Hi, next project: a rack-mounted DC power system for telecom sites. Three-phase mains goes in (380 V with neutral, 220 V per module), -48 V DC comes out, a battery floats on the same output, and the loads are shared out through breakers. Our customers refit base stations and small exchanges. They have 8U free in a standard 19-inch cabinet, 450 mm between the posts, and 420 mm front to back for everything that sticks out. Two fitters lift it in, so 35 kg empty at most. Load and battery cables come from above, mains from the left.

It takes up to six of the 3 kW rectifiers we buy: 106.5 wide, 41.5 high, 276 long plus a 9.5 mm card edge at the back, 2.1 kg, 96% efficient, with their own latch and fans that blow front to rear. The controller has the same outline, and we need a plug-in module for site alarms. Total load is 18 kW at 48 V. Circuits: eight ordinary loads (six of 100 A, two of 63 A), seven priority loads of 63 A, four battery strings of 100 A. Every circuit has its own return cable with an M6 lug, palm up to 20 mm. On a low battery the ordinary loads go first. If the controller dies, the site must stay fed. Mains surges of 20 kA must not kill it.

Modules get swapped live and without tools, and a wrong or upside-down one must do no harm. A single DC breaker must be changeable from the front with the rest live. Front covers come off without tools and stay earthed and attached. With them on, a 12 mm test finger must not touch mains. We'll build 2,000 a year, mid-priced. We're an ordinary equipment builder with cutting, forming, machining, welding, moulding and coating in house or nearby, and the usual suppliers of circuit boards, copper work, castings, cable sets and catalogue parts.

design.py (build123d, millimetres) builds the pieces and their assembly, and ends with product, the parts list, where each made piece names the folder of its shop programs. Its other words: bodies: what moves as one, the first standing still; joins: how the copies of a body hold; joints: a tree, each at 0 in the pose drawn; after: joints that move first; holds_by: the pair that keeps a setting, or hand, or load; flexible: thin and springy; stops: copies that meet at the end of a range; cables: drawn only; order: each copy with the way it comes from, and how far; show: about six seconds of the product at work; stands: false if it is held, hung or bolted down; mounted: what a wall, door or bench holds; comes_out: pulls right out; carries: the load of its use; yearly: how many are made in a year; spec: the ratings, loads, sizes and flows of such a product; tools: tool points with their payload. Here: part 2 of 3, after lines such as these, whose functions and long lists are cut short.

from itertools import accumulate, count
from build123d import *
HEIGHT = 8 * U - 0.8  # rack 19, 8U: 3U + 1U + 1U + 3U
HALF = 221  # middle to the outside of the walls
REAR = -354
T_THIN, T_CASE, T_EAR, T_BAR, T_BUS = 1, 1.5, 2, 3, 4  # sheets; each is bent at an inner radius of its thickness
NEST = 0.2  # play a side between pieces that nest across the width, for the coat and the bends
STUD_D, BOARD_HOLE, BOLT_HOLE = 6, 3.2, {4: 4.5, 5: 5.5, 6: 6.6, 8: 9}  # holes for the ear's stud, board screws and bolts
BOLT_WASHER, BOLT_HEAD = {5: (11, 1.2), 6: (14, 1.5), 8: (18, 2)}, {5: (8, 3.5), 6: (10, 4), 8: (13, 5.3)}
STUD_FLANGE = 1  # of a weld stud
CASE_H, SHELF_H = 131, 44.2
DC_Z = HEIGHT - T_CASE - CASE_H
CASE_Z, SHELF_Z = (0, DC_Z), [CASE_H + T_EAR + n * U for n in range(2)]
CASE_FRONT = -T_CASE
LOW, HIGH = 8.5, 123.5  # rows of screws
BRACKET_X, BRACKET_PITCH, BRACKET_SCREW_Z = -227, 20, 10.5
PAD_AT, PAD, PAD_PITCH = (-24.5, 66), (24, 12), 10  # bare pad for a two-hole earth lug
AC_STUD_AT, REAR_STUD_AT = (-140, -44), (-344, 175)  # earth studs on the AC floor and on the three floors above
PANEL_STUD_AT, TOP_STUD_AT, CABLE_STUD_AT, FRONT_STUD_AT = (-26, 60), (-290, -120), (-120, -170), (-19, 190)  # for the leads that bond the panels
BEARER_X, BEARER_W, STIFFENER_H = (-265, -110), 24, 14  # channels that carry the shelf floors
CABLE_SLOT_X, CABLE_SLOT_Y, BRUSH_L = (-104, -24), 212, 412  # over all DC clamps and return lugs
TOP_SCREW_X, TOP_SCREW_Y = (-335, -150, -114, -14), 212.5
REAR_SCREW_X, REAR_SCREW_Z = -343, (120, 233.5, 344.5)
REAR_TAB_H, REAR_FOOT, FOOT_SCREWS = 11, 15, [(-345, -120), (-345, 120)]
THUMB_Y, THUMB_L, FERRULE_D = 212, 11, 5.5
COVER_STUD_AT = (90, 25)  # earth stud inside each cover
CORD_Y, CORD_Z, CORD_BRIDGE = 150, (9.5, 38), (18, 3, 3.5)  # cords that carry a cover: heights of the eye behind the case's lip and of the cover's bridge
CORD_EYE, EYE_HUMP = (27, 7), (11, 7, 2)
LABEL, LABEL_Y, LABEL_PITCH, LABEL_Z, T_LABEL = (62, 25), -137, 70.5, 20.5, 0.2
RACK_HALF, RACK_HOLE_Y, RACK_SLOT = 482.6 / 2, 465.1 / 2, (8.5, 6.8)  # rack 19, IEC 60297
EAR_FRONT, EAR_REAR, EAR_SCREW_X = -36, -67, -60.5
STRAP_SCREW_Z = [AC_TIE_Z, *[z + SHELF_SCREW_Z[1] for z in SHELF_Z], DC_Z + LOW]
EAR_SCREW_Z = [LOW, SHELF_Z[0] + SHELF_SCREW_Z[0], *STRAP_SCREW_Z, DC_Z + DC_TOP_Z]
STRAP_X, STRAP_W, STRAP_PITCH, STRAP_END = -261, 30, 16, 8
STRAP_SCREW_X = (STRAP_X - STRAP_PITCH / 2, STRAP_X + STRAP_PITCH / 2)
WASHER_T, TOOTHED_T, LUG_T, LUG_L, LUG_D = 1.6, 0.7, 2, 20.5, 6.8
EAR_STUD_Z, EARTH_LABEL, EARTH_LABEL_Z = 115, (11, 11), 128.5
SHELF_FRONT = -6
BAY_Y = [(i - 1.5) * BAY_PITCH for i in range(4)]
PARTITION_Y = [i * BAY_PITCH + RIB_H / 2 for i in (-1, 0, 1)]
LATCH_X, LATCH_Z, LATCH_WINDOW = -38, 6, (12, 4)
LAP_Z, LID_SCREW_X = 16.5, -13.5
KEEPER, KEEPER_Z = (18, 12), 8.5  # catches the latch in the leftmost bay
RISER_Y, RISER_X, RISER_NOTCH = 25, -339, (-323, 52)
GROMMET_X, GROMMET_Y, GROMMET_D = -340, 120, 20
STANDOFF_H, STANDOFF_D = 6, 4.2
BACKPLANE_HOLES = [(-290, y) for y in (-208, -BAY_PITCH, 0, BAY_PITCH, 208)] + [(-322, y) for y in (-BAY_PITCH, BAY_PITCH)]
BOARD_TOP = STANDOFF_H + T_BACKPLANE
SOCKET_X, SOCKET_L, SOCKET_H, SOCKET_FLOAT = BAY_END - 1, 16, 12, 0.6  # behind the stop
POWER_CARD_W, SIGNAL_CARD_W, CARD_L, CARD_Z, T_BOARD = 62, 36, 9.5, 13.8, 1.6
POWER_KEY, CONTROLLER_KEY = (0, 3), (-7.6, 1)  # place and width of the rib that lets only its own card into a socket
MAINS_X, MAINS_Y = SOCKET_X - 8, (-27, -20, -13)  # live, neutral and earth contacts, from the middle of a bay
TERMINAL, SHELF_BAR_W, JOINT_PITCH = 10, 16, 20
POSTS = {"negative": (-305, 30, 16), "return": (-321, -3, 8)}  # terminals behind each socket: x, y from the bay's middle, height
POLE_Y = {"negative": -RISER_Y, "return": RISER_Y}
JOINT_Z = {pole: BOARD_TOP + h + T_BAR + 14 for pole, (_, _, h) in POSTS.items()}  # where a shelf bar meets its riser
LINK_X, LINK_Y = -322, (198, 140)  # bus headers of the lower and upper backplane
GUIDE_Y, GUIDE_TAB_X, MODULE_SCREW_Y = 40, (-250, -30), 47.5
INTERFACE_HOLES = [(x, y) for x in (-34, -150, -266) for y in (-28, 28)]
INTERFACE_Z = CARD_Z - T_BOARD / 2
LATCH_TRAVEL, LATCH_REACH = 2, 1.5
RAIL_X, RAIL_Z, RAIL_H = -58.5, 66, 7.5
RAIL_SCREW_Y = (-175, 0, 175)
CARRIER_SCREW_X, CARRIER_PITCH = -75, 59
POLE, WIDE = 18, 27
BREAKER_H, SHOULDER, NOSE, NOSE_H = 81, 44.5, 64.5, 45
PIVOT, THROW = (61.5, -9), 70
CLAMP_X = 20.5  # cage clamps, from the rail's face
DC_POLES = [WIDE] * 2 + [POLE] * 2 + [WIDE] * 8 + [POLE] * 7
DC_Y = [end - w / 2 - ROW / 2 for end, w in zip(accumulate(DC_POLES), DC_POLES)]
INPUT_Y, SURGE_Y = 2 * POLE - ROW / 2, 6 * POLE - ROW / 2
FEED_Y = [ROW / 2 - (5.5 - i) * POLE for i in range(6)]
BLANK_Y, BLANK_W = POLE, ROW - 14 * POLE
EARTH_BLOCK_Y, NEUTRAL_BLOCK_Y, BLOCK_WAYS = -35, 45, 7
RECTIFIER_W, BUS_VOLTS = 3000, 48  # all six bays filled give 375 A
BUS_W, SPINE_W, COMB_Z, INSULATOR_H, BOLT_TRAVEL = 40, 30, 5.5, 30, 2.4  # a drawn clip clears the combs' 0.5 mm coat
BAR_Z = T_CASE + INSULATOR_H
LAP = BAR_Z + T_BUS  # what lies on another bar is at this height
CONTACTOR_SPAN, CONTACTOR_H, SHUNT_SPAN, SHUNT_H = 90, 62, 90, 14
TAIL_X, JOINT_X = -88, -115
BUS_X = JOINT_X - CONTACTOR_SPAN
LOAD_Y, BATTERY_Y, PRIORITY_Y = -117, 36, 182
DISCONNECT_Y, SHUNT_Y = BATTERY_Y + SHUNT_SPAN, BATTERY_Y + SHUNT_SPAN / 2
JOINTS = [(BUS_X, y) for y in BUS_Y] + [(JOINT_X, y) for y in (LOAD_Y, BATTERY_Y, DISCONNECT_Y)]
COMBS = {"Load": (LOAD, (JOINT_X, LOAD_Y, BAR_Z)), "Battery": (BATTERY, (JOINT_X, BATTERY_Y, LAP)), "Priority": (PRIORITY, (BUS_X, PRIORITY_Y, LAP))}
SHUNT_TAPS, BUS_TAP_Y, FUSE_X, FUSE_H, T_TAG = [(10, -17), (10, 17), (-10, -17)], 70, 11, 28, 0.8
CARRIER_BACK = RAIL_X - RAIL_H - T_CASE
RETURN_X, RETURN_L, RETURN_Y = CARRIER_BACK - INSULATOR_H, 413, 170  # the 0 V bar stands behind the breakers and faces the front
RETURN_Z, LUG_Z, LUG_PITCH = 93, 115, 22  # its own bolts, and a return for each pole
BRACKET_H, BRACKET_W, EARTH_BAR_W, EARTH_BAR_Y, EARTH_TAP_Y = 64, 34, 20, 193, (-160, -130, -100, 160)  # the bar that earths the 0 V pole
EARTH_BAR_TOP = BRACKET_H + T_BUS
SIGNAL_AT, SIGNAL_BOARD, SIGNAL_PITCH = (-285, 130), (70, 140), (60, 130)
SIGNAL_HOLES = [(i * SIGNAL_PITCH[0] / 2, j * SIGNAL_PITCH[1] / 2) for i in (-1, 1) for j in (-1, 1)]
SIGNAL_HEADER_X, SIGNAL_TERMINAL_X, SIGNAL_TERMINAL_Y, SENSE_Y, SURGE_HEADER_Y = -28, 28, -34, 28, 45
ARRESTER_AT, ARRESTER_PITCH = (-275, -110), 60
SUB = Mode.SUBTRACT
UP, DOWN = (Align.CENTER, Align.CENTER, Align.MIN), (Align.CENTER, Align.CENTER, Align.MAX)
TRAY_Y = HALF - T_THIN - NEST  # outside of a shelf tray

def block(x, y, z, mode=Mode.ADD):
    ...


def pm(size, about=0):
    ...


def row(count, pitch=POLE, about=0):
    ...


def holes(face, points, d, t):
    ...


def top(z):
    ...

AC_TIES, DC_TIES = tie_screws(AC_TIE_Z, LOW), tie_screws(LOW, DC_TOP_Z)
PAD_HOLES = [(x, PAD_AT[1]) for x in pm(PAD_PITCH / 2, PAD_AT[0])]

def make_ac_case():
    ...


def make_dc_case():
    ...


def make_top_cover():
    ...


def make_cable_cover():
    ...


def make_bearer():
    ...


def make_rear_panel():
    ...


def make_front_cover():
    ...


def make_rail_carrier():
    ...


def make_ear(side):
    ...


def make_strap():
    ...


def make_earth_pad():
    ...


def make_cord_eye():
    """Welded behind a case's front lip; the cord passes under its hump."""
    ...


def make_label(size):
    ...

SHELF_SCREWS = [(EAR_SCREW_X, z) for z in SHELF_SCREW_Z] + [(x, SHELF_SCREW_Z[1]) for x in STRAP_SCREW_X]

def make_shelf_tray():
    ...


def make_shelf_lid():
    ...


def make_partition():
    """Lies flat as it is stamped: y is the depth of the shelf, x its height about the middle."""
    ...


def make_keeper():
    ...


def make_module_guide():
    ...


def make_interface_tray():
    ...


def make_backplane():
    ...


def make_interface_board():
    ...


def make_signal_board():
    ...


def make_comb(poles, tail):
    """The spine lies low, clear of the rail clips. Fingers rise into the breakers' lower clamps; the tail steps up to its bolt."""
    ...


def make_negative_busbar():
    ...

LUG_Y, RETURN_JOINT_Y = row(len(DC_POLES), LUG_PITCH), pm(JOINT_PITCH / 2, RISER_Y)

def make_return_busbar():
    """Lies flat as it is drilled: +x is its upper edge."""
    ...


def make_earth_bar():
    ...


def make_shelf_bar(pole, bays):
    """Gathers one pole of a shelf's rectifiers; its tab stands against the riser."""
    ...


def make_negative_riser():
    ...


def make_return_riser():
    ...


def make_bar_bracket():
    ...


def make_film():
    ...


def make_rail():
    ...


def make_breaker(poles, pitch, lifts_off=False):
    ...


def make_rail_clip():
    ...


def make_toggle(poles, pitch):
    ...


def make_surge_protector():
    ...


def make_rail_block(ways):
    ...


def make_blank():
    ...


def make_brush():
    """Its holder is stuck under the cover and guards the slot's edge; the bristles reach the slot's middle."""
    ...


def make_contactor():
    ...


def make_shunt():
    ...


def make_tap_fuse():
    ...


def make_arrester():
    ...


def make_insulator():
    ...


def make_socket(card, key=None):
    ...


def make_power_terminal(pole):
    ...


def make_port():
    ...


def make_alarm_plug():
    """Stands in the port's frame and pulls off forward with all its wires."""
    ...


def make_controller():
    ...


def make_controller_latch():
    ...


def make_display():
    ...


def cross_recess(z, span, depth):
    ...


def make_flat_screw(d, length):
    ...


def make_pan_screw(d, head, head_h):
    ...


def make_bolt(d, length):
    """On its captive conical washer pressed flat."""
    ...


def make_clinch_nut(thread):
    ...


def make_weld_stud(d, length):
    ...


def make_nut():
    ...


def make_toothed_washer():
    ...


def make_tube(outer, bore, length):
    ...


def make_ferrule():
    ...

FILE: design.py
def make_thumb_screw():
    with BuildPart() as screw:
        with BuildSketch(top(5)):
            Circle(5)
            with PolarLocations(5.2, 12):
                Circle(0.6, mode=SUB)
        extrude(amount=THUMB_L - 5)
        with Locations((0, 0, 5)):
            Cylinder(1.5, 9.5, align=DOWN)
        cross_recess(THUMB_L, 4.5, 1.5)
    return screw.part


def make_grommet(t):
    with BuildPart() as grommet:
        Cone(GROMMET_D / 2 - 0.5, GROMMET_D / 2 + 0.8, 2, align=DOWN)
        with Locations((0, 0, t)):
            Cylinder(GROMMET_D / 2 + 2.5, 2, align=UP)
        Cylinder(GROMMET_D / 2, t, align=UP)
        Hole(GROMMET_D / 2 - 2)
    return grommet.part

def make_ring_lug():
    with BuildPart() as lug:
        Cylinder(5.5, LUG_T, align=UP)
        block((0, LUG_L - 8), pm(LUG_D / 2 - 1), (0, LUG_T))
        with Locations(Plane.YZ.offset(LUG_L)), Locations((0, LUG_D / 2)):
            Cylinder(LUG_D / 2, 9, align=DOWN)
        holes(top(LUG_T), [(0, 0)], 6.4, LUG_T)
    return lug.part


# Places
FLOOR_STANDOFFS = [(SIGNAL_AT[0] + x, SIGNAL_AT[1] + y) for x, y in SIGNAL_HOLES] + [(ARRESTER_AT[0], y) for y in pm(ARRESTER_PITCH / 2, ARRESTER_AT[1])]
RECTIFIER_BAYS = [(y, SHELF_Z[0]) for y in BAY_Y] + [(y, SHELF_Z[1]) for y in BAY_Y[:2]]
FORWARD, BACKWARD, LEFT, RIGHT, UPSIDE_DOWN = Rot(Y=90), Rot(Y=-90), Rot(X=90), Rot(X=-90), Rot(X=180)
ON_FRONT = Plane.YZ.location
DC, UPPER = Pos(0, 0, DC_Z), Pos(0, 0, SHELF_Z[1])
INTERFACE, CONTROLLER = UPPER * Pos(0, BAY_Y[3]), UPPER * Pos(SHELF_FRONT, BAY_Y[2], T_THIN)
NARROW_POLES, WIDE_POLES = [[i for i, w in enumerate(DC_POLES) if w == pitch] for pitch in (POLE, WIDE)]
THUMBS = [Pos(0, y, base + z) * FORWARD for base in CASE_Z for y in pm(THUMB_Y) for z in (LOW, HIGH)]
THUMBS += [INTERFACE * Pos(SHELF_FRONT, y, SHELF_H / 2) * FORWARD for y in pm(MODULE_SCREW_Y)]
EAR_STUD = Pos(EAR_FRONT, -RACK_HOLE_Y, EAR_STUD_Z) * FORWARD
FLOORS = [(0, T_CASE), *[(z, T_THIN) for z in SHELF_Z], (DC_Z, T_CASE)]
FLOOR_STUDS = [Pos(*AC_STUD_AT, T_CASE)] + [Pos(*REAR_STUD_AT, z + t) * Rot(Z=-90) for z, t in FLOORS[1:]]
COVER_STUDS = [*[Pos(0, 0, z) * Pos(-T_CASE, *COVER_STUD_AT) * BACKWARD * Rot(Z=-90) for z in CASE_Z], Pos(REAR, *PANEL_STUD_AT) * FORWARD,
               *[DC * Pos(*at, CASE_H) * UPSIDE_DOWN * Rot(Z=-90) for at in (TOP_STUD_AT, CABLE_STUD_AT)], DC * Pos(*FRONT_STUD_AT, T_CASE) * Rot(Z=-90)]
EARTH_POINTS = [at * Pos(0, 0, STUD_FLANGE) for at in FLOOR_STUDS + COVER_STUDS] + [EAR_STUD]
LUG_COUNT = [2] * len(FLOOR_STUDS) + [1] * len(COVER_STUDS) + [0]
EARTH_LUGS = [at * Pos(0, 0, TOOTHED_T + i * LUG_T) * Rot(Z=180 * i) for at, n in zip(EARTH_POINTS, LUG_COUNT) for i in range(n)]
RETURN_STUDS = [DC * Pos(CARRIER_BACK, y, RETURN_Z) * BACKWARD for y in pm(RETURN_Y)]
INSULATORS = [DC * Pos(*at, T_CASE) for at in JOINTS] + RETURN_STUDS
TAPS = [DC * Pos(JOINT_X + x, SHUNT_Y + y, BAR_Z + SHUNT_H) * Rot(Z=180 * (x < 0)) for x, y in SHUNT_TAPS] + [DC * Pos(BUS_X, BUS_TAP_Y, LAP)]
EARTH_TAPS = [DC * Pos(BRACKET_X, y, EARTH_BAR_TOP) for y in EARTH_TAP_Y]
TERMINALS = {pole: [Pos(x, bay + y, z + BOARD_TOP) for bay, z in RECTIFIER_BAYS] for pole, (x, y, _) in POSTS.items()}


def on_walls(points, proud=0, base=0):
    """Left copies first, then the right ones."""
    return [Pos(x, side * (HALF + proud), base + z) * turn for side, turn in ((-1, LEFT), (1, RIGHT)) for x, z in points]


def on_rail(y, z):
    return Pos(RAIL_X, y, z + RAIL_Z)


def toggle_at(y, z):
    return on_rail(y, z) * Pos(PIVOT[0], 0, PIVOT[1]) * Rot(Y=THROW / 2)  # down is off


def behind(screws, grip):
    return [at * Pos(0, 0, -grip) * UPSIDE_DOWN for at in screws]


CARRIER_SCREWS = [on_walls([(CARRIER_SCREW_X, h) for h in pm(CARRIER_PITCH / 2, RAIL_Z)], base=z) for z in CASE_Z]
RAIL_SCREWS = [[on_rail(y, z) * Pos(1 - RAIL_H, 0) * FORWARD for y in RAIL_SCREW_Y] for z in CASE_Z]
BRACKET_SCREWS = on_walls([(x, BRACKET_SCREW_Z) for x in pm(BRACKET_PITCH / 2, BRACKET_X)], base=DC_Z)
LID_SCREWS = [on_walls([(LID_SCREW_X, SHELF_H / 2)], base=z) for z in SHELF_Z]
TOP_SCREWS, BEARER_SCREWS = [[Pos(x, y, z) for x in xs for y in pm(TOP_SCREW_Y)] for xs, z in ((TOP_SCREW_X, HEIGHT), (BEARER_X, SHELF_Z[0]))]
REAR_SCREWS = on_walls([(REAR_SCREW_X, z) for z in REAR_SCREW_Z[::2]]) + [Pos(*at) * UPSIDE_DOWN for at in FOOT_SCREWS]
BLACK_REAR_SCREWS = on_walls([(REAR_SCREW_X, REAR_SCREW_Z[1])])
LUG_BOLTS = [DC * Pos(RETURN_X, y, LUG_Z) * FORWARD for y in LUG_Y]
SHELF_BOLTS = {f"{shelf} {pole} bar-1": [Pos(RISER_X - T_BUS / 2, y, z + JOINT_Z[pole]) * BACKWARD for y in pm(JOINT_PITCH / 2, POLE_Y[pole])]
               for shelf, z in zip(("Lower", "Upper"), SHELF_Z) for pole in POSTS}
RETURN_BOLTS = [DC * Pos(RETURN_X - 2 * T_BUS, y, RETURN_Z) * BACKWARD for y in RETURN_JOINT_Y]
EARTH_BOLTS = [DC * Pos(BRACKET_X, y, EARTH_BAR_TOP) for y in pm(EARTH_BAR_Y)] + [DC * Pos(BRACKET_X, RISER_Y, EARTH_BAR_TOP + T_BUS)]
M6_NUTS = {**{bar: behind(bolts, T_BUS + T_BAR) for bar, bolts in SHELF_BOLTS.items()},
           **{f"Bar bracket-{i + 1}": behind([EARTH_BOLTS[i]], T_BUS + T_CASE) for i in range(2)},
           "Earth bar-1": behind(EARTH_BOLTS[2:], 2 * T_BUS),
           "Return busbar-1": behind(LUG_BOLTS, T_BUS) + behind(RETURN_BOLTS, 2 * T_BUS)}

M4_NUTS = {"AC case-1": behind(on_walls(AC_TIES), T_CASE),
           "DC case-1": behind(on_walls(DC_TIES, base=DC_Z) + on_walls(PAD_HOLES, base=DC_Z)[:2], T_CASE),
           **{f"Shelf tray-{i + 1}": behind(on_walls(SHELF_SCREWS, base=SHELF_Z[i]), 2 * T_THIN + NEST) for i in range(2)},
           **{f"Rail carrier-{i + 1}": behind(CARRIER_SCREWS[i], 2 * T_CASE + NEST) + behind(RAIL_SCREWS[i], 1 + T_CASE) for i in range(2)},
           **{f"Bar bracket-{i + 1}": behind(BRACKET_SCREWS[2 * i:2 * i + 2], 2 * T_CASE) for i in range(2)}}
M3_NUTS = {"AC case-1": behind(THUMBS[:4], 2 * T_CASE) + behind(BEARER_SCREWS, T_EAR + T_CASE),
           "DC case-1": behind(THUMBS[4:8] + TOP_SCREWS, 2 * T_CASE),
           "Rear panel-1": behind(REAR_SCREWS[:4] + BLACK_REAR_SCREWS, T_CASE + NEST + T_THIN) + behind(REAR_SCREWS[4:], T_CASE + T_THIN),
           **{f"Shelf tray-{i + 1}": behind(LID_SCREWS[i], 2 * T_THIN + NEST) for i in range(2)},
           **{f"Module guide-{i + 1}": behind([THUMBS[8 + i]], 2 * T_THIN) for i in range(2)}}

if __name__ == "__main__":
    cover, carrier, rail, strap, bracket = make_front_cover(), make_rail_carrier(), make_rail(), make_strap(), make_bar_bracket()
    tray, lid, partition, guide, backplane = make_shelf_tray(), make_shelf_lid(), make_partition(), make_module_guide(), make_backplane()
    feed, narrow, wide = make_breaker(1, POLE), make_breaker(1, POLE, True), make_breaker(1, WIDE, True)
    toggle, wide_toggle, clip, brush = make_toggle(1, POLE), make_toggle(1, WIDE), make_rail_clip(), make_brush()
    power_socket, tall_terminal, terminal = make_socket(POWER_CARD_W, POWER_KEY), make_power_terminal("negative"), make_power_terminal("return")
    contactor, insulator, fuse, label, eye = make_contactor(), make_insulator(), make_tap_fuse(), make_label(LABEL), make_cord_eye()
    flat_m4, flat_m3, short_m3 = make_flat_screw(4, 6), make_flat_screw(3, 5), make_flat_screw(3, 4)
    pan_m4, pan_m3, m6_nut, m4_nut, m3_nut = make_pan_screw(4, 8, 3.1), make_pan_screw(3, 5.6, 2.4), make_clinch_nut(6), make_clinch_nut(4), make_clinch_nut(3)
    joint_bolt, bar_bolt, m6_bolt, m5_bolt = make_bolt(8, 20), make_bolt(8, 16), make_bolt(6, 14), make_bolt(5, 10)
    stud, earth_stud, cover_stud = make_weld_stud(8, 12), make_weld_stud(6, 12), make_weld_stud(6, 10)
    nut, toothed, lug, bearer, keeper = make_nut(), make_toothed_washer(), make_ring_lug(), make_bearer(), make_keeper()

    standoff, tall_standoff = make_tube(STANDOFF_D, 3, STANDOFF_H), make_tube(STANDOFF_D, 3, INTERFACE_Z - T_THIN)
    ferrule, thumb_screw, grommet, washer = make_ferrule(), make_thumb_screw(), make_grommet(T_THIN), make_tube(12, 6.4, WASHER_T)
    assembly = Compound(children=[
        Pos() * make_ac_case(),  # AC case-1
        DC * make_dc_case(),  # DC case-1
        DC * Pos(0, 0, CASE_H) * make_top_cover(),  # Top cover-1
        DC * Pos(0, 0, CASE_H) * make_cable_cover(),  # Cable cover-1
        *[DC * Pos(x, 0, CASE_H) * Rot(Z=a) * brush for x, a in zip(CABLE_SLOT_X, (0, 180))],  # Brush strip
        Pos() * make_rear_panel(),  # Rear panel-1
        *[Pos(0, 0, z) * cover for z in CASE_Z],  # Front cover
        Pos() * make_ear(-1),  # Left ear-1
        Pos() * make_ear(1),  # Right ear-1
        *[Pos(STRAP_X, 0) * Rot(Z=a) * Pos(0, -HALF) * strap for a in (0, 180)],  # Strap
        DC * Pos(PAD_AT[0], -HALF, PAD_AT[1]) * LEFT * make_earth_pad(),  # Earth pad-1
        *[Pos(CASE_FRONT - T_CASE, y, z + CORD_Z[0]) * BACKWARD * Rot(Z=90) * eye for z in CASE_Z for y in pm(CORD_Y)],  # Cord eye
        *[DC * Pos(0, LABEL_Y + i * LABEL_PITCH, LABEL_Z) * ON_FRONT * label for i in range(4)],  # Warning label
        DC * Pos(0, LABEL_Y + 4 * LABEL_PITCH, LABEL_Z) * ON_FRONT * label,  # Rating label-1
        Pos(EAR_FRONT, -RACK_HOLE_Y, EARTH_LABEL_Z) * ON_FRONT * make_label(EARTH_LABEL),  # Earth label-1
        *[Pos(x, 0, CASE_H) * bearer for x in BEARER_X],  # Shelf bearer
        *[Pos(0, 0, z) * tray for z in SHELF_Z],  # Shelf tray
        *[Pos(LATCH_X + (LATCH_WINDOW[0] + KEEPER[0]) / 2, T_THIN - TRAY_Y, z + KEEPER_Z) * RIGHT * keeper for z in SHELF_Z],  # Latch keeper
        *[Pos(0, 0, z) * lid for z in SHELF_Z],  # Shelf lid
        *[Plane((0, y + T_THIN / 2, z + SHELF_H / 2), (0, 0, -1), (0, -1, 0)).location * partition for z in SHELF_Z for y in PARTITION_Y],  # Partition
        *[INTERFACE * Pos(0, 0, SHELF_H / 2) * Rot(X=a) * Pos(0, GUIDE_Y) * guide for a in (180, 0)],  # Module guide
        Pos(0, 0, SHELF_Z[0] + STANDOFF_H) * backplane,  # Lower backplane-1
        Pos(0, 0, SHELF_Z[1] + STANDOFF_H) * backplane,  # Upper backplane-1
        *[Pos(SOCKET_X, y, z + BOARD_TOP) * power_socket for y, z in RECTIFIER_BAYS],  # Rectifier socket
        UPPER * Pos(SOCKET_X, BAY_Y[2], BOARD_TOP) * make_socket(SIGNAL_CARD_W, CONTROLLER_KEY),  # Controller socket-1
        UPPER * Pos(SOCKET_X, BAY_Y[3], BOARD_TOP) * make_socket(SIGNAL_CARD_W),  # Signal socket-1
        *[at * tall_terminal for at in TERMINALS["negative"]],  # Negative terminal
        *[at * terminal for at in TERMINALS["return"]],  # Return terminal
        Pos(0, 0, SHELF_Z[0]) * make_shelf_bar("negative", 4),  # Lower negative bar-1
        Pos(0, 0, SHELF_Z[0]) * make_shelf_bar("return", 4),  # Lower return bar-1
        UPPER * make_shelf_bar("negative", 2),  # Upper negative bar-1
        UPPER * make_shelf_bar("return", 2),  # Upper return bar-1
        *[at * Pos(0, 0, POSTS[pole][2] + T_BAR) * m5_bolt for pair in zip(*TERMINALS.values()) for pole, at in zip(POSTS, pair)],  # Terminal bolt
        CONTROLLER * make_controller(),  # Controller-1
        CONTROLLER * make_controller_latch(),  # Controller latch-1
        CONTROLLER * make_display(),  # Controller display-1
        INTERFACE * make_interface_tray(),  # Interface tray-1
        INTERFACE * Pos(0, 0, INTERFACE_Z) * make_interface_board(),  # Interface board-1
        INTERFACE * Pos(0, 0, INTERFACE_Z + T_BOARD) * make_port(),  # Alarm terminals-1
        INTERFACE * Pos(0, 0, INTERFACE_Z + T_BOARD) * make_alarm_plug(),  # Alarm plug-1
        *[Pos(0, 0, z + RAIL_Z) * carrier for z in CASE_Z],  # Rail carrier
        *[on_rail(0, z) * rail for z in CASE_Z],  # DIN rail
        on_rail(INPUT_Y, 0) * make_breaker(4, POLE),  # Input breaker-1
        toggle_at(INPUT_Y, 0) * make_toggle(4, POLE),  # Input toggle-1
        on_rail(SURGE_Y, 0) * make_surge_protector(),  # Surge protector-1
        on_rail(EARTH_BLOCK_Y, 0) * make_rail_block(BLOCK_WAYS),  # Earth terminal block-1
        on_rail(NEUTRAL_BLOCK_Y, 0) * make_rail_block(BLOCK_WAYS),  # Neutral terminal block-1
        Pos(0, BLANK_Y, RAIL_Z) * make_blank(),  # Blanking strip-1
        *[on_rail(y, 0) * feed for y in FEED_Y],  # Feed breaker
        *[toggle_at(y, 0) * toggle for y in FEED_Y],  # Feed toggle
        *[on_rail(DC_Y[i], DC_Z) * narrow for i in NARROW_POLES],  # DC breaker
        *[toggle_at(DC_Y[i], DC_Z) * toggle for i in NARROW_POLES],  # DC toggle
        *[on_rail(DC_Y[i], DC_Z) * clip for i in NARROW_POLES],  # DC clip
        *[on_rail(DC_Y[i], DC_Z) * wide for i in WIDE_POLES],  # Wide breaker
        *[toggle_at(DC_Y[i], DC_Z) * wide_toggle for i in WIDE_POLES],  # Wide toggle
        *[on_rail(DC_Y[i], DC_Z) * clip for i in WIDE_POLES],  # Wide clip
        DC * make_comb(*COMBS["Load"]),  # Load comb-1
        DC * make_comb(*COMBS["Battery"]),  # Battery comb-1
        DC * make_comb(*COMBS["Priority"]),  # Priority comb-1
        DC * Pos(BUS_X, 0, BAR_Z) * make_negative_busbar(),  # Negative busbar-1
        DC * Pos(RETURN_X, 0, (RETURN_Z + LUG_Z) / 2) * BACKWARD * make_return_busbar(),  # Return busbar-1
        DC * Pos(BRACKET_X, 0, BRACKET_H) * make_earth_bar(),  # Earth bar-1
        Pos(0, -RISER_Y) * make_negative_riser(),  # Negative riser-1
        Pos(0, RISER_Y) * make_return_riser(),  # Return riser-1
        *[DC * Pos(BRACKET_X, 0) * Rot(Z=a) * bracket for a in (0, 180)],  # Bar bracket
        DC * Pos(0, 0, T_CASE) * make_film(),  # Insulating film-1
        *[DC * Pos(BUS_X + CONTACTOR_SPAN / 2, y, LAP) * contactor for y in (LOAD_Y, DISCONNECT_Y)],  # Contactor
        DC * Pos(JOINT_X, SHUNT_Y, BAR_Z) * make_shunt(),  # Shunt-1
        *[at * fuse for at in TAPS],  # Tap fuse
        DC * Pos(*ARRESTER_AT, STANDOFF_H) * make_arrester(),  # DC surge arrester-1
        DC * Pos(*SIGNAL_AT, STANDOFF_H) * make_signal_board(),  # Signal board-1
        *[at * insulator for at in INSULATORS],  # Insulator
        *[at * stud for at in INSULATORS],  # Insulator stud
        *[DC * Pos(*at, LAP + T_BUS) * joint_bolt for at in JOINTS],  # Joint bolt
        *[at * Pos(0, 0, INSULATOR_H + T_BUS) * bar_bolt for at in RETURN_STUDS],  # Bar bolt
        *[at * m6_bolt for at in LUG_BOLTS],  # Lug bolt
        *[at * m6_bolt for bolts in [*SHELF_BOLTS.values(), RETURN_BOLTS] for at in bolts],  # Riser bolt
        *[at * m6_bolt for at in EARTH_BOLTS],  # Earth bolt
        *[at * pan_m4 for at in [tap * Pos(0, 0, T_TAG) for tap in TAPS] + EARTH_TAPS],  # Tap screw
        *[at * earth_stud for at in FLOOR_STUDS],  # Earth stud
        *[at * cover_stud for at in COVER_STUDS],  # Cover stud
        EAR_STUD * Pos(0, 0, -T_EAR) * make_tube(STUD_D, 0, 16),  # Ear stud-1
        *[at * toothed for at in EARTH_POINTS],  # Toothed washer
        *[at * lug for at in EARTH_LUGS],  # Earth lug
        *[EAR_STUD * Pos(0, 0, TOOTHED_T + i * WASHER_T) * washer for i in range(2)],  # Plain washer
        *[at * Pos(0, 0, TOOTHED_T + (n * LUG_T or 2 * WASHER_T)) * nut for at, n in zip(EARTH_POINTS, LUG_COUNT)],  # Earth nut
        *[at * m6_nut for places in M6_NUTS.values() for at in places],  # Bar nut
        *[at * m4_nut for places in M4_NUTS.values() for at in places],  # Clinch nut
        *[at * m3_nut for places in M3_NUTS.values() for at in places],  # Small clinch nut
        *[Pos(*at, z) * standoff for z in SHELF_Z for at in BACKPLANE_HOLES],  # Standoff
        *[DC * Pos(*at) * standoff for at in FLOOR_STANDOFFS],  # Standoff
        *[INTERFACE * Pos(*at, T_THIN) * tall_standoff for at in INTERFACE_HOLES],  # Tall standoff
        *[Pos(*at, z + BOARD_TOP) * pan_m3 for z in SHELF_Z for at in BACKPLANE_HOLES],  # Board screw
        *[DC * Pos(*at, STANDOFF_H + T_BOARD) * pan_m3 for at in FLOOR_STANDOFFS],  # Board screw
        *[INTERFACE * Pos(*at, INTERFACE_Z + T_BOARD) * pan_m3 for at in INTERFACE_HOLES],  # Board screw
        *[at * pan_m4 for screws in RAIL_SCREWS for at in screws],  # Rail screw
        *[at * flat_m4 for at in on_walls([(EAR_SCREW_X, z) for z in EAR_SCREW_Z], T_EAR)],  # Ear screw
        *[at * flat_m4 for at in on_walls([(x, z) for x in STRAP_SCREW_X for z in STRAP_SCREW_Z], T_EAR)],  # Strap screw
        *[at * flat_m4 for screws in CARRIER_SCREWS for at in screws],  # Carrier screw
        *[at * flat_m4 for at in BRACKET_SCREWS],  # Bracket screw

        *[at * flat_m3 for at in REAR_SCREWS + TOP_SCREWS + BEARER_SCREWS],  # Panel screw
        *[at * short_m3 for screws in [*LID_SCREWS, BLACK_REAR_SCREWS] for at in screws],  # Black screw
        *[at * ferrule for at in THUMBS],  # Ferrule
        *[at * thumb_screw for at in THUMBS],  # Thumb screw
        *[Pos(GROMMET_X, y, z) * grommet for z in SHELF_Z for y in pm(GROMMET_Y)],  # Shelf grommet
        DC * Pos(GROMMET_X, GROMMET_Y) * make_grommet(T_CASE),  # Case grommet-1
    ])


# Wiring
def wire(colour, d, *points):
    """Straight runs between the points, with a bend at each."""
    runs = [(Vector(a), Vector(b)) for a, b in zip(points, points[1:])]
    through = []
    for i, (a, b) in enumerate(runs):
        way, ease = (b - a).normalized(), min(8, 0.4 * (b - a).length)
        through += [["frame", list(p), list(way)] for p in (a + way * ease * (i > 0), b - way * ease * (i < len(runs) - 1))]
    return {"d": d, "finish": f"{colour} plastic", "through": through}


def lug_mouth(i, ahead=0):
    return tuple((EARTH_LUGS[i] * Pos(LUG_L + ahead, 0, LUG_D / 2)).position)


def point(at, *offset):
    return tuple((at * Pos(*offset)).position)

def harness():
    """Mains and earth in 10 mm2, the bays in 2.5 mm2."""
    x, low, high, (block_low, block_high) = RAIL_X + CLAMP_X, *pm(BREAKER_H / 2 - 2, RAIL_Z), pm(20, RAIL_Z)
    supply, surge = row(4, POLE, INPUT_Y), row(4, POLE, SURGE_Y)
    neutral, earth = row(BLOCK_WAYS, 9, NEUTRAL_BLOCK_Y), row(BLOCK_WAYS, 9, EARTH_BLOCK_Y)
    phases, wires = ("brown", "black", "grey", "blue"), []
    for i, colour in enumerate(phases):  # from under the input breaker to the surge protector, and on to two feeds or the neutral block
        lane = x + 7 * (i - 1.5)
        stops = [(y, low) for y in (supply[i], surge[i], *FEED_Y[2 * i:2 * i + 2])] + [(neutral[0], block_low)] * (colour == "blue")
        for a, b in zip(stops, stops[1:]):
            wires.append(wire(colour, 6, (x, *a), (x, a[0], 20), (lane, a[0], 9), (lane, b[0], 9), (x, b[0], 20), (x, *b)))
    for i, (y, z) in enumerate(RECTIFIER_BAYS):  # live, neutral and earth to each bay, under the bearers and over the shelf bars
        for j, (colour, start) in enumerate(((phases[i // 2], (FEED_Y[i], high)), ("blue", (neutral[i + 1], block_high)), ("green", (earth[i + 1], block_high)))):
            n = 3 * (i % 2 + 2 * (i > 3)) + j
            offset = Vector(-5.8, 0).rotate(Axis.Z, 40 * n) if n < 9 else Vector(2.1, 0).rotate(Axis.Z, 120 * n)
            gx, gy, pin_y = GROMMET_X + offset.X, (GROMMET_Y if y > 0 else -GROMMET_Y) + offset.Y, y + MAINS_Y[j]
            wires.append(wire(colour, 3.4, (x, *start), (x, start[0], 120), (x - 26, start[0], 120), (x - 56, start[0], 108), (gx, gy, 106),
                              (gx, gy, z + 38), (MAINS_X, pin_y, z + 38), (MAINS_X, pin_y, z + BOARD_TOP + SOCKET_H - 2)))
    # Earth: from the block to surge protector, ear, AC cover, rear panel and AC floor, then from floor to floor and to the earth bar
    earth_y, tap_z = GROMMET_Y + 3.5, DC_Z + EARTH_BAR_TOP + 1.5
    wires.append(wire("green", 6, (x, surge[3], high), (x, surge[3], 120), (x, earth[0], 120), (x, earth[0], block_high)))
    lane = x + 25  # between the terminal blocks and the cover
    wires.append(wire("green", 6, point(EAR_STUD, 6.5, 5, 3.5), (x + 19, -4 - HALF, 106), (x + 32, 10 - HALF, 111), (lane, 51 - HALF, 111), (lane, earth[0], 111),
                      (lane, earth[0], 30), (x, earth[0], 30), (x, earth[0], block_low)))
    out = lug_mouth(8, 30)  # each front cover's lead has a loop, so that the cover comes off and hangs below its case
    wires.append(wire("green", 6, (x, earth[6], block_low), (x, earth[6], 25), (lane, earth[6], 25), (lane, earth[6], 100), (lane, out[1], 100), (lane, *out[1:]), lug_mouth(8, 8), lug_mouth(8)))
    for lug, y in ((0, earth[2]), (10, earth[4])):
        wires.append(wire("green", 6, (x, y, block_low), (x, y, 21), (x - 36, y, 21), lug_mouth(lug, 20), lug_mouth(lug)))
    for i, (z, _) in enumerate(FLOORS[1:]):
        out = lug_mouth(2 * i + 1, 16)
        wires.append(wire("green", 6, lug_mouth(2 * i + 1), out, (*out[:2], out[2] + 26), (GROMMET_X, earth_y, z - 12), (GROMMET_X, earth_y, z + 14),
                          (GROMMET_X, earth_y + 14, z + 14), lug_mouth(2 * i + 2, 10), lug_mouth(2 * i + 2)))
    out = lug_mouth(7, 4)
    wires.append(wire("green", 6, lug_mouth(7), out, (*out[:2], out[2] + 40), (BRACKET_X - 40, EARTH_BAR_Y, tap_z + 2), (BRACKET_X - 7, EARTH_BAR_Y, tap_z + 2)))
    # The DC cover is bonded to the floor, the two top covers to the earth bar
    wires.append(wire("green", 4, lug_mouth(9), lug_mouth(9, 70), lug_mouth(13, 170), lug_mouth(13)))
    for lug, y, side in ((11, EARTH_TAP_Y[1], -1), (12, EARTH_TAP_Y[0], 1)):
        out, lane = lug_mouth(lug, 12), BRACKET_X + 24 * side
        wires.append(wire("green", 4, lug_mouth(lug), out, (*out[:2], tap_z + 40), (lane, y, tap_z + 40), (lane, y, tap_z + 1), (BRACKET_X + 4 * side, y, tap_z + 1)))
    # Two cords carry each front cover, so that its earth lead stays slack
    deep = (T_CASE + CORD_BRIDGE[2]) / 2
    for base in CASE_Z:
        for side in (-1, 1):
            y, loop_y, back = side * CORD_Y, side * (CORD_Y + 20), CASE_FRONT - T_CASE - EYE_HUMP[2] / 2
            wires.append(wire("black", 1.5, (back, y, base + CORD_Z[0]), (back, y, base + 17), (back, loop_y, base + 17),
                              (back, loop_y, base + 32), (-deep, y, base + 32), (-deep, y, base + CORD_Z[1])))
    # Signal board: both coils, the four fused taps, and 0 V
    board_x, board_z = SIGNAL_AT[0] + SIGNAL_TERMINAL_X, DC_Z + STANDOFF_H + 6
    ways, aft = row(9, 5.08, SIGNAL_AT[1] + SIGNAL_TERMINAL_Y), BRACKET_X - 18
    coils = [(BUS_X + CONTACTOR_SPAN / 2, y, DC_Z + LAP + CONTACTOR_H) for c in (LOAD_Y, DISCONNECT_Y) for y in pm(10, c)]
    for (px, py, pz), y in zip(coils + [point(at, FUSE_X, 0, FUSE_H) for at in TAPS], ways):
        rise = DC_Z + (104 if pz > DC_Z + 90 else 80)  # the fuses' leads pass under the 0 V bar
        wires.append(wire("white", 1.6, (px, py, pz), (px, py, rise), (px - 14, py, rise), (px - 20, py, DC_Z + 104), (aft, y, DC_Z + 90), (aft, y, board_z), (board_x + 4.5, y, board_z)))
    wires.append(wire("red", 1.6, (BRACKET_X - 4, EARTH_TAP_Y[3], tap_z), (aft, EARTH_TAP_Y[3], tap_z), (aft, ways[8], board_z + 20), (aft, ways[8], board_z), (board_x + 4.5, ways[8], board_z)))
    # A sense lead from each DC breaker's outgoing clamp, with a 10k resistor in its ferrule
    lane_x, lane_y, lane_z = CARRIER_BACK + 2, CABLE_SLOT_Y - 1, DC_Z + 104
    for y, pin in zip(DC_Y, row(len(DC_Y) + 1, 2.5, SIGNAL_AT[1] + SENSE_Y)):
        wires.append(wire("white", 1.2, (x, y, DC_Z + high), (x, y, DC_Z + 108), (lane_x, y, DC_Z + 108), (lane_x, y, lane_z), (lane_x, lane_y, lane_z),
                          (aft, lane_y, lane_z), (board_x, pin, board_z + 30), (board_x, pin, board_z)))
    # DC surge arrester on short double-insulated leads; the alarm contacts of both surge units; the control bus
    ax, (ay0, ay1), az = ARRESTER_AT[0] + 14, pm(10, ARRESTER_AT[1]), DC_Z + STANDOFF_H + 28
    wires.append(wire("blue", 5, (ax, ay0, az), (ax, ay0, az + 14), (BRACKET_X, LOAD_Y, az + 12), (BUS_X - 9, LOAD_Y, DC_Z + LAP + T_BUS + 3)))
    wires.append(wire("red", 5, (ax, ay1, az), (ax, ay1, tap_z + 1.5), (BRACKET_X - 4, EARTH_TAP_Y[2], tap_z + 1.5)))
    header_x, bus_y = SIGNAL_AT[0] + SIGNAL_HEADER_X, GROMMET_Y - 3.5
    surge_header = (header_x, SIGNAL_AT[1] + SURGE_HEADER_Y, board_z + 1)
    wires.append(wire("grey", 2.5, (*ARRESTER_AT, az + 2), (*ARRESTER_AT, DC_Z + 90), (*surge_header[:2], DC_Z + 90), surge_header))
    wires.append(wire("grey", 2.5, (x - 12, SURGE_Y, high + 2), (x - 12, SURGE_Y, 113), (x - 80, SURGE_Y, 111), (GROMMET_X + 1, GROMMET_Y - 1, 100), (GROMMET_X + 1, GROMMET_Y - 1, board_z + 24),
                      (*surge_header[:2], board_z + 24), surge_header))
    headers = [(LINK_X, y, z + BOARD_TOP + 6) for y, z in zip(LINK_Y, SHELF_Z)] + [(header_x, GROMMET_Y, board_z + 1)]
    for a, b in zip(headers, headers[1:]):
        wires.append(wire("grey", 4, a, (a[0], a[1], a[2] + 14), (GROMMET_X - 3, bus_y, a[2] + 20), (GROMMET_X - 3, bus_y, b[2] + 14), (b[0], b[1], b[2] + 14), b))
    return wires


def copies(name, last, first=1):
    return [f"{name}-{i}" for i in range(first, last + 1)]


def made(folder, material, finish):
    return {"folder": folder, "material": material, "finish": finish}


def bought(name, material, finish, grams, *threads):
    """Threads as (male, diameter, from, to)."""
    listed = [{"male": male, "d": d, "pitch": {3: 0.5, 4: 0.7, 5: 0.8, 6: 1, 8: 1.25}[d], "from": a, "to": b} for male, d, a, b in threads]
    return {"bought": name, "material": material, "finish": finish, "grams": grams, "threads": listed}


def along_z(male, d, z0, z1):
    return male, d, [0, 0, z0], [0, 0, z1]


def put(names, way, travel=40):
    return {"put": [names] if isinstance(names, str) else names, "from": way, "travel": travel}


def from_both_sides(names):
    return [put(names[:len(names) // 2], [0, -1, 0]), put(names[len(names) // 2:], [0, 1, 0])]


def nuts_by_host():
    """{host: {nut: the way it is pressed in from}}"""
    hosts = {}
    for name, table, number in (("Bar nut", M6_NUTS, count(1)), ("Clinch nut", M4_NUTS, count(1)), ("Small clinch nut", M3_NUTS, count(1))):
        for host, places in table.items():
            hosts.setdefault(host, {}).update({f"{name}-{next(number)}": tuple(round(v) for v in Plane(at).z_dir) for at in places})
    return hosts


def press_nuts(host):
    return [put([nut for nut, its in NUTS[host].items() if its == way], list(way), 10) for way in sorted(set(NUTS[host].values()))]


def earthing(n, way=(0, 0, 1)):
    """What goes on the nth earth stud."""
    between = copies("Earth lug", sum(LUG_COUNT[:n]), sum(LUG_COUNT[:n - 1]) + 1) or copies("Plain washer", 2)
    return [put(part, list(way), 150) for part in (f"Toothed washer-{n}", *between, f"Earth nut-{n}")]


def group(name, first, *steps):
    return {"group": name, "steps": [{"put": [first]}, *steps]}


def with_nuts(host, *steps):
    """The piece gets its clinch nuts aside."""
    return group(host, host, *press_nuts(host), *steps)


def slid_in(names, lift):
    """From the front, and then let down."""
    return {"put": names, "path": [[0, 0, lift], [300, 0, 0]]}


ABOVE, BELOW, AHEAD, BEHIND = [0, 0, 1], [0, 0, -1], [1, 0, 0], [-1, 0, 0]
BLACK, SLATE, WHITE, BLUE = "#1f2026 paint", "#2e3145 paint", "#e6e6e4 plastic", "#2a78e4 plastic"
STEEL, GALVANISED = "steel DC01", "galvanised steel DX51D"
DC_UNITS = [(f"DC breaker-{NARROW_POLES.index(i) + 1}" if w == POLE else f"Wide breaker-{WIDE_POLES.index(i) + 1}") for i, w in enumerate(DC_POLES)]
AC_UNITS = ["Input breaker-1", "Surge protector-1", "Earth terminal block-1", "Neutral terminal block-1", *copies("Feed breaker", 6)]
BREAKERS = {name: (y, z) for names, ys, z in ((AC_UNITS[:1] + AC_UNITS[4:], [INPUT_Y, *FEED_Y], 0), (DC_UNITS, DC_Y, DC_Z)) for name, y in zip(names, ys)}
TOGGLES = {name: name.replace("breaker", "toggle") for name in BREAKERS}
SWITCHES = {name: name.lower().replace("-", " ") for name in BREAKERS}
CLIPS = [name.replace("breaker", "clip") for name in DC_UNITS]
BOARD_PARTS = {"Lower backplane-1": [copy for name in ("Rectifier socket", "Negative terminal", "Return terminal") for copy in copies(name, 4)],
               "Upper backplane-1": [copy for name in ("Rectifier socket", "Negative terminal", "Return terminal") for copy in copies(name, 6, 5)] + ["Controller socket-1", "Signal socket-1"],
               "Interface board-1": ["Alarm terminals-1"]}
NUTS = nuts_by_host()
CLINCHED = {"DC case-1": copies("Standoff", 20, 15), "Left ear-1": ["Ear stud-1"], "Shelf tray-1": copies("Standoff", 7), "Shelf tray-2": copies("Standoff", 14, 8),
            "Interface tray-1": copies("Tall standoff", 6) + copies("Ferrule", 10, 9), "Front cover-1": copies("Ferrule", 4), "Front cover-2": copies("Ferrule", 8, 5)}
WELDED = {"AC case-1": copies("Cord eye", 2), "DC case-1": ["Earth pad-1", *copies("Cord eye", 4, 3)], "Shelf tray-1": ["Latch keeper-1"], "Shelf tray-2": ["Latch keeper-2"]}  # projection welds
STUDS = {"AC case-1": ["Earth stud-1"], "Shelf tray-1": ["Earth stud-2"], "Shelf tray-2": ["Earth stud-3"], "Rail carrier-2": copies("Insulator stud", 9, 8),  # stud welds
         "DC case-1": ["Earth stud-4", "Cover stud-6", *copies("Insulator stud", 7)],
         **{panel: [f"Cover stud-{i}"] for i, panel in enumerate(("Front cover-1", "Front cover-2", "Rear panel-1", "Top cover-1", "Cable cover-1"), 1)}}
STUCK = {"Front cover-2": [*copies("Warning label", 4), "Rating label-1"], "Left ear-1": ["Earth label-1"], "DC case-1": ["Insulating film-1"], "Cable cover-1": copies("Brush strip", 2)}
SHELF_AMPS, BUS_AMPS = [n * RECTIFIER_W / BUS_VOLTS for n in (2, len(RECTIFIER_BAYS))]  # two bays lie on each side of a riser
UNDONE = 8 * 360  # degrees that free a thumb screw


def rail_group(n, *fitted):
    carrier = f"Rail carrier-{n}"
    return group(f"rail {n}", carrier, *[put(stud, BEHIND) for stud in STUDS.get(carrier, [])], *press_nuts(carrier), put(f"DIN rail-{n}", AHEAD),
                 put(copies("Rail screw", 3 * n, 3 * n - 2), AHEAD), *fitted)


def shelf_group(n, shelf, bolts, walls):
    tray, board, bars = f"Shelf tray-{n}", f"{shelf} backplane-1", [f"{shelf} {pole} bar-1" for pole in ("return", "negative")]
    return group(f"shelf {n}", tray, put(WELDED[tray], [0, 1, 0], 10), put(STUDS[tray], ABOVE), *press_nuts(tray), put(CLINCHED[tray], BELOW),
                 put(copies("Shelf grommet", 2 * n, 2 * n - 1), ABOVE), *earthing(n + 1),
                 group(f"backplane {n}", board, put(BOARD_PARTS[board], ABOVE)), put(f"@backplane {n}", ABOVE, 60), put(copies("Board screw", 7 * n, 7 * n - 6), ABOVE, 60),
                 *[step for bar in bars for step in (with_nuts(bar), put(f"@{bar}", ABOVE, 60))], put(bolts, ABOVE, 60),
                 *[put(wall, ABOVE, 60) for wall in walls], put(f"Shelf lid-{n}", ABOVE, 60), *from_both_sides(copies("Black screw", 2 * n, 2 * n - 1)))


def captive_screws(last, first):
    return put(copies("Ferrule", last, first) + copies("Thumb screw", last, first), AHEAD)


def unit(names, name, material, *looks):
    """The pieces of one bought unit, each with its finish and grams."""
    return {piece: bought(name, material, *look) for piece, look in zip(names, looks)}


product = {
    "name": "Rack-mount -48 V telecom DC power system",
    "yearly": 2000,
    "pieces": {
        "AC case": made("ac_case", GALVANISED, BLACK),
        "DC case": made("dc_case", GALVANISED, BLACK),
        "Top cover": made("top_cover", STEEL, BLACK),
        "Cable cover": made("cable_cover", STEEL, SLATE),
        "Rear panel": made("rear_panel", STEEL, BLACK),
        "Front cover": made("front_cover", STEEL, SLATE),
        "Left ear": made("left_ear", GALVANISED, BLACK),
        "Right ear": made("right_ear", GALVANISED, BLACK),
        "Strap": made("strap", STEEL, BLACK),
        "Earth pad": made("earth_pad", GALVANISED, "zinc steel"),
        "Cord eye": made("cord_eye", GALVANISED, BLACK),
        "Warning label": made("label", "PET", "#f2c200 plastic"),
        "Rating label": made("label", "PET", "#9c9eb0 plastic"),
        "Earth label": made("earth_label", "PET", "#f2c200 plastic"),
        "Shelf tray": made("shelf_tray", GALVANISED, BLACK) | {"inside": "zinc steel"},
        "Shelf lid": made("shelf_lid", GALVANISED, BLACK) | {"inside": "zinc steel"},
        "Shelf bearer": made("bearer", GALVANISED, "zinc steel"),
        "Latch keeper": made("keeper", GALVANISED, "zinc steel"),
        "Partition": made("partition", GALVANISED, "zinc steel"),
        "Module guide": made("module_guide", GALVANISED, "zinc steel"),
        "Interface tray": made("interface_tray", GALVANISED, "#6f7280 paint"),
        "Rail carrier": made("rail_carrier", GALVANISED, "zinc steel"),
        "Bar bracket": made("bar_bracket", GALVANISED, "zinc steel"),
        "Insulating film": made("film", "PC V0", "black plastic"),
        **{name: made(name.lower().replace(" ", "_"), "FR4", "green plastic") for name in ("Lower backplane", "Upper backplane", "Interface board", "Signal board")},
        **{name: made(name.lower().replace(" ", "_"), "copper", BLACK if "comb" in name else "tin") for name in  # combs: epoxy over tin, contacts masked
           ("Load comb", "Battery comb", "Priority comb", "Negative busbar", "Return busbar", "Earth bar", "Negative riser", "Return riser",
            "Lower negative bar", "Lower return bar", "Upper negative bar", "Upper return bar")},
        **unit(("Input breaker", "Input toggle"), "miniature circuit breaker 4P C63, 400 V 63 A", "PA6 V0", (WHITE, 420), (BLUE, 8)),
        **unit(("Feed breaker", "Feed toggle"), "miniature circuit breaker 1P C20, 230 V 20 A", "PA6 V0", (WHITE, 105), (BLUE, 2)),
        **unit(("DC breaker", "DC toggle", "DC clip"), "miniature circuit breaker 1P, 18 wide, 80 V DC, 16 to 63 A, lift-off foot", "PA6 V0", (WHITE, 105), (BLUE, 2), (BLUE, 1)),
        **unit(("Wide breaker", "Wide toggle", "Wide clip"), "miniature circuit breaker 1P, 27 wide, 80 V DC, 100 A, lift-off foot", "PA6 V0", (WHITE, 160), (BLUE, 2), (BLUE, 1)),
        **unit(("Controller", "Controller latch", "Controller display"), "plug-in power system controller 48 V 5 W, with LCD and sprung latch", "PC-ABS V0",
               ("#55586a plastic", 700), ("#b4b6c4 plastic", 6), ("#b9c2d6 plastic", 4)),
        "Surge protector": bought("surge protector 3P+N, 385 V, 20/40 kA, four plug-in cartridges, alarm contact", "PA6 V0", WHITE, 400),
        "Earth terminal block": bought("DIN rail earth terminal block, 7 x 16 mm2", "PA6 V0", "green plastic", 80),
        "Neutral terminal block": bought("DIN rail neutral terminal block, 7 x 16 mm2", "PA6 V0", "blue plastic", 80),
        "Blanking strip": bought("snap-in blanking strip for a 46 mm breaker window", "PC-ABS V0", "#d9dcdc plastic", 25),
        "DIN rail": bought("DIN rail EN 60715 TH35-7.5, slotted", "steel", "zinc steel", 140),
        "Brush strip": bought("self-adhesive cable entry brush strip, 36 mm bristles", "PA6 V0", "black plastic", 25) | {"flexible": True},
        "Contactor": bought("busbar-mounted DC contactor 400 A, normally closed, coil 48 V 5 W", "PBT-GF30 V0", "black plastic", 700),
        "Shunt": bought("current shunt 500 A 25 mV", "copper", "copper", 260, *[(False, 4, [x, y, SHUNT_H - 8], [x, y, SHUNT_H]) for x, y in SHUNT_TAPS]),
        "Tap fuse": bought("in-line fuse holder on an M4 ring tag, with a ceramic fuse 5 A, 125 V DC", "PA6 V0", "black plastic", 6),
        "DC surge arrester": bought("DC surge arrester 75 V, 10 kA, with back-up fuse, thermal disconnector and alarm contact", "PA6 V0", "grey plastic", 80),
        "Insulator": bought("busbar standoff insulator 30 mm, two M8 inserts", "glass-filled polyester V0", "#a8281e plastic", 35,
                            along_z(False, 8, 1.2, 13), along_z(False, 8, INSULATOR_H - 13, INSULATOR_H - 1.2)),
        "Rectifier socket": bought(f"keyed rectifier card-edge socket, DC 75 A, shrouded AC and earth crimp contacts 20 A, earth first, float {SOCKET_FLOAT}", "PBT-GF30 V0", "black plastic", 30),
        **{name: bought(f"card-edge socket, 2 x 12 ways at 2.54, float {SOCKET_FLOAT}{key}", "PBT-GF30 V0", "black plastic", 10)
           for name, key in (("Controller socket", ", with polarising key"), ("Signal socket", ""))},

        **{f"{pole.title()} terminal": bought(f"board power terminal M5, {h} high, 100 A", "brass", "tin", 0.7 * h, along_z(False, 5, h - 8, h)) for pole, (_, _, h) in POSTS.items()},
        **unit(("Alarm terminals", "Alarm plug"), "two-row pluggable terminal block, 2 x 12 ways at 3.5, push-in plug that pulls off by hand", "PA6 V0", ("#c9cccc plastic", 9), (BLUE, 16)),
        **{name: bought("countersunk screw M4 x 6, undercut head, cross recess", "steel", "zinc steel", 0.8, along_z(True, 4, -1.4, -6)) for name in ("Ear screw", "Strap screw", "Carrier screw", "Bracket screw")},
        **{name: bought(f"countersunk screw M3 x {length}, undercut head, cross recess", "steel", finish, 0.3, along_z(True, 3, -0.9, -length))
           for name, length, finish in (("Panel screw", 5, "zinc steel"), ("Black screw", 4, "blackened steel"))},
        **{name: bought(f"hex bolt M{d} x {length} with captive conical spring washer, class 8.8, zinc plated", "steel", "zinc steel", grams, along_z(True, d, -1, BOLT_WASHER[d][1] - length))
           for name, d, length, grams in (("Joint bolt", 8, 20, 15), ("Bar bolt", 8, 16, 14), ("Lug bolt", 6, 14, 6), ("Riser bolt", 6, 14, 6), ("Earth bolt", 6, 14, 6), ("Terminal bolt", 5, 10, 3))},
        **{name: bought(f"weld stud M{d} x {length}, ISO 13918 PT, steel 4.8, copper plated", "mild steel S235", "copper plated steel", grams, along_z(True, d, 2, length))
           for name, d, length, grams in (("Insulator stud", 8, 12, 4), ("Earth stud", 6, 12, 2), ("Cover stud", 6, 10, 2))},
        "Ferrule": bought("floating captive panel screw M3, press-in, knurled cap", "steel", "blackened steel", 1.5),
        "Thumb screw": bought("floating captive panel screw M3, press-in, knurled cap", "steel", "black plastic", 3, along_z(True, 3, -1, -4.5)),
        "Board screw": {"bought": "ISO7045 M3x6"},
        "Rail screw": {"bought": "ISO7045 M4x6"},
        "Tap screw": {"bought": "ISO7045 M4x6"},
        "Ear stud": {"bought": "STUD M6x16"},
        "Toothed washer": bought("toothed lock washer M6, DIN 6797 A", "spring steel", "zinc steel", 0.3),
        "Plain washer": {"bought": "ISO7089 M6"},
        "Earth nut": {"bought": "ISO4032 M6"},
        "Earth lug": bought("bare ring terminal 10 mm2, M6", "copper, tinned", "tin", 3.6),
        "Bar nut": {"bought": "CLINCH M6"},
        "Clinch nut": {"bought": "CLINCH M4"},
        "Small clinch nut": {"bought": "CLINCH M3"},
        "Standoff": {"bought": "STANDOFF M3x6"},
        "Tall standoff": {"bought": "STANDOFF M3x12"},
        **{name: bought(f"snap-in rubber grommet with a tapered lip, hole 20, bore 16, {t} mm panel", "rubber", "black rubber", 1.6) | {"flexible": True} for name, t in (("Shelf grommet", T_THIN), ("Case grommet", T_CASE))},
    },
    "bodies": {
        "frame": ["AC case-1"],  # with the front covers, which come off after their captive screws
        **{SWITCHES[name]: [TOGGLES[name]] for name in BREAKERS},
        "controller": ["Controller-1", "Controller display-1"],
        "latch": ["Controller latch-1"],
        "interface": ["Interface tray-1", "Interface board-1", "Alarm terminals-1", "Alarm plug-1", *CLINCHED["Interface tray-1"], *copies("Board screw", 26, 21)],
        "left screw": ["Thumb screw-9"],
        "right screw": ["Thumb screw-10"],
    },

    "joins": [
        *[[part, host, how] for table, how in ((CLINCHED, "press"), (NUTS, "press"), (WELDED, "weld"), (STUDS, "weld"), (BOARD_PARTS, "solder"), (STUCK, "glue")) for host, parts in table.items() for part in parts],
        *[[name, "DIN rail-1", "snap"] for name in AC_UNITS],  # hooked on and swung home, not pushed straight
        *[[clip, "DIN rail-2", "snap"] for clip in CLIPS],  # a DC breaker hangs on the upper flange; its clip parks open or shut, and stands shut
        *[[f"Shelf grommet-{i + 1}", f"Shelf tray-{i // 2 + 1}", "snap"] for i in range(4)],
        ["Case grommet-1", "DC case-1", "snap"],
        ["Blanking strip-1", "Front cover-1", "snap"],
        ["Alarm plug-1", "Alarm terminals-1", "snap"],
    ],
    "joints": [
        *[{"name": SWITCHES[name], "type": "hinge", "on": "frame", "moves": SWITCHES[name], "at": list(toggle_at(*at).position), "axis": [0, -1, 0],
           "range": [0, THROW], "holds_by": [name, TOGGLES[name]]} for name, at in BREAKERS.items()],
        {"name": "controller", "type": "slide", "on": "frame", "moves": "controller", "at": list(CONTROLLER.position), "axis": AHEAD, "range": [0, 290],
         "comes_out": True, "after": {"latch": LATCH_TRAVEL}},
        {"name": "latch", "type": "slide", "on": "controller", "moves": "latch", "at": list(CONTROLLER.position), "axis": [0, 1, 0], "range": [0, LATCH_TRAVEL]},
        {"name": "interface", "type": "slide", "on": "frame", "moves": "interface", "at": list(INTERFACE.position), "axis": AHEAD, "range": [0, 290],
         "comes_out": True, "after": {"left screw": UNDONE, "right screw": UNDONE}},
        *[{"name": name, "type": "screw", "on": "frame", "moves": name, "at": list(at.position), "axis": AHEAD, "pitch": 0.5, "range": [0, UNDONE], "comes_out": True}
          for name, at in zip(("left screw", "right screw"), THUMBS[8:])],  # out of their nuts, they stay captive in the module
    ],
    "stops": [
        *[{"joint": SWITCHES[name], "at": at, "between": [TOGGLES[name], name]} for name in BREAKERS for at in (0, THROW)],
        *[{"joint": "latch", "at": at, "between": ["Controller latch-1", "Controller-1"]} for at in (0, LATCH_TRAVEL)],
        {"joint": "controller", "at": 0, "between": ["Controller-1", "Shelf lid-2"]},
        {"joint": "interface", "at": 0, "between": ["Interface tray-1", "Module guide-1"]},
    ],
    "cables": harness(),
    "order": [
        {"put": ["AC case-1"]}, put(WELDED["AC case-1"], BEHIND), put(STUDS["AC case-1"], ABOVE), *press_nuts("AC case-1"), *earthing(1),
        rail_group(1, *[put([name, TOGGLES[name]] if name in TOGGLES else name, AHEAD) for name in AC_UNITS]), put("@rail 1", AHEAD, 120), *from_both_sides(copies("Carrier screw", 4)),
        put(copies("Shelf bearer", 2), ABOVE), put(copies("Panel screw", 18, 15), ABOVE),
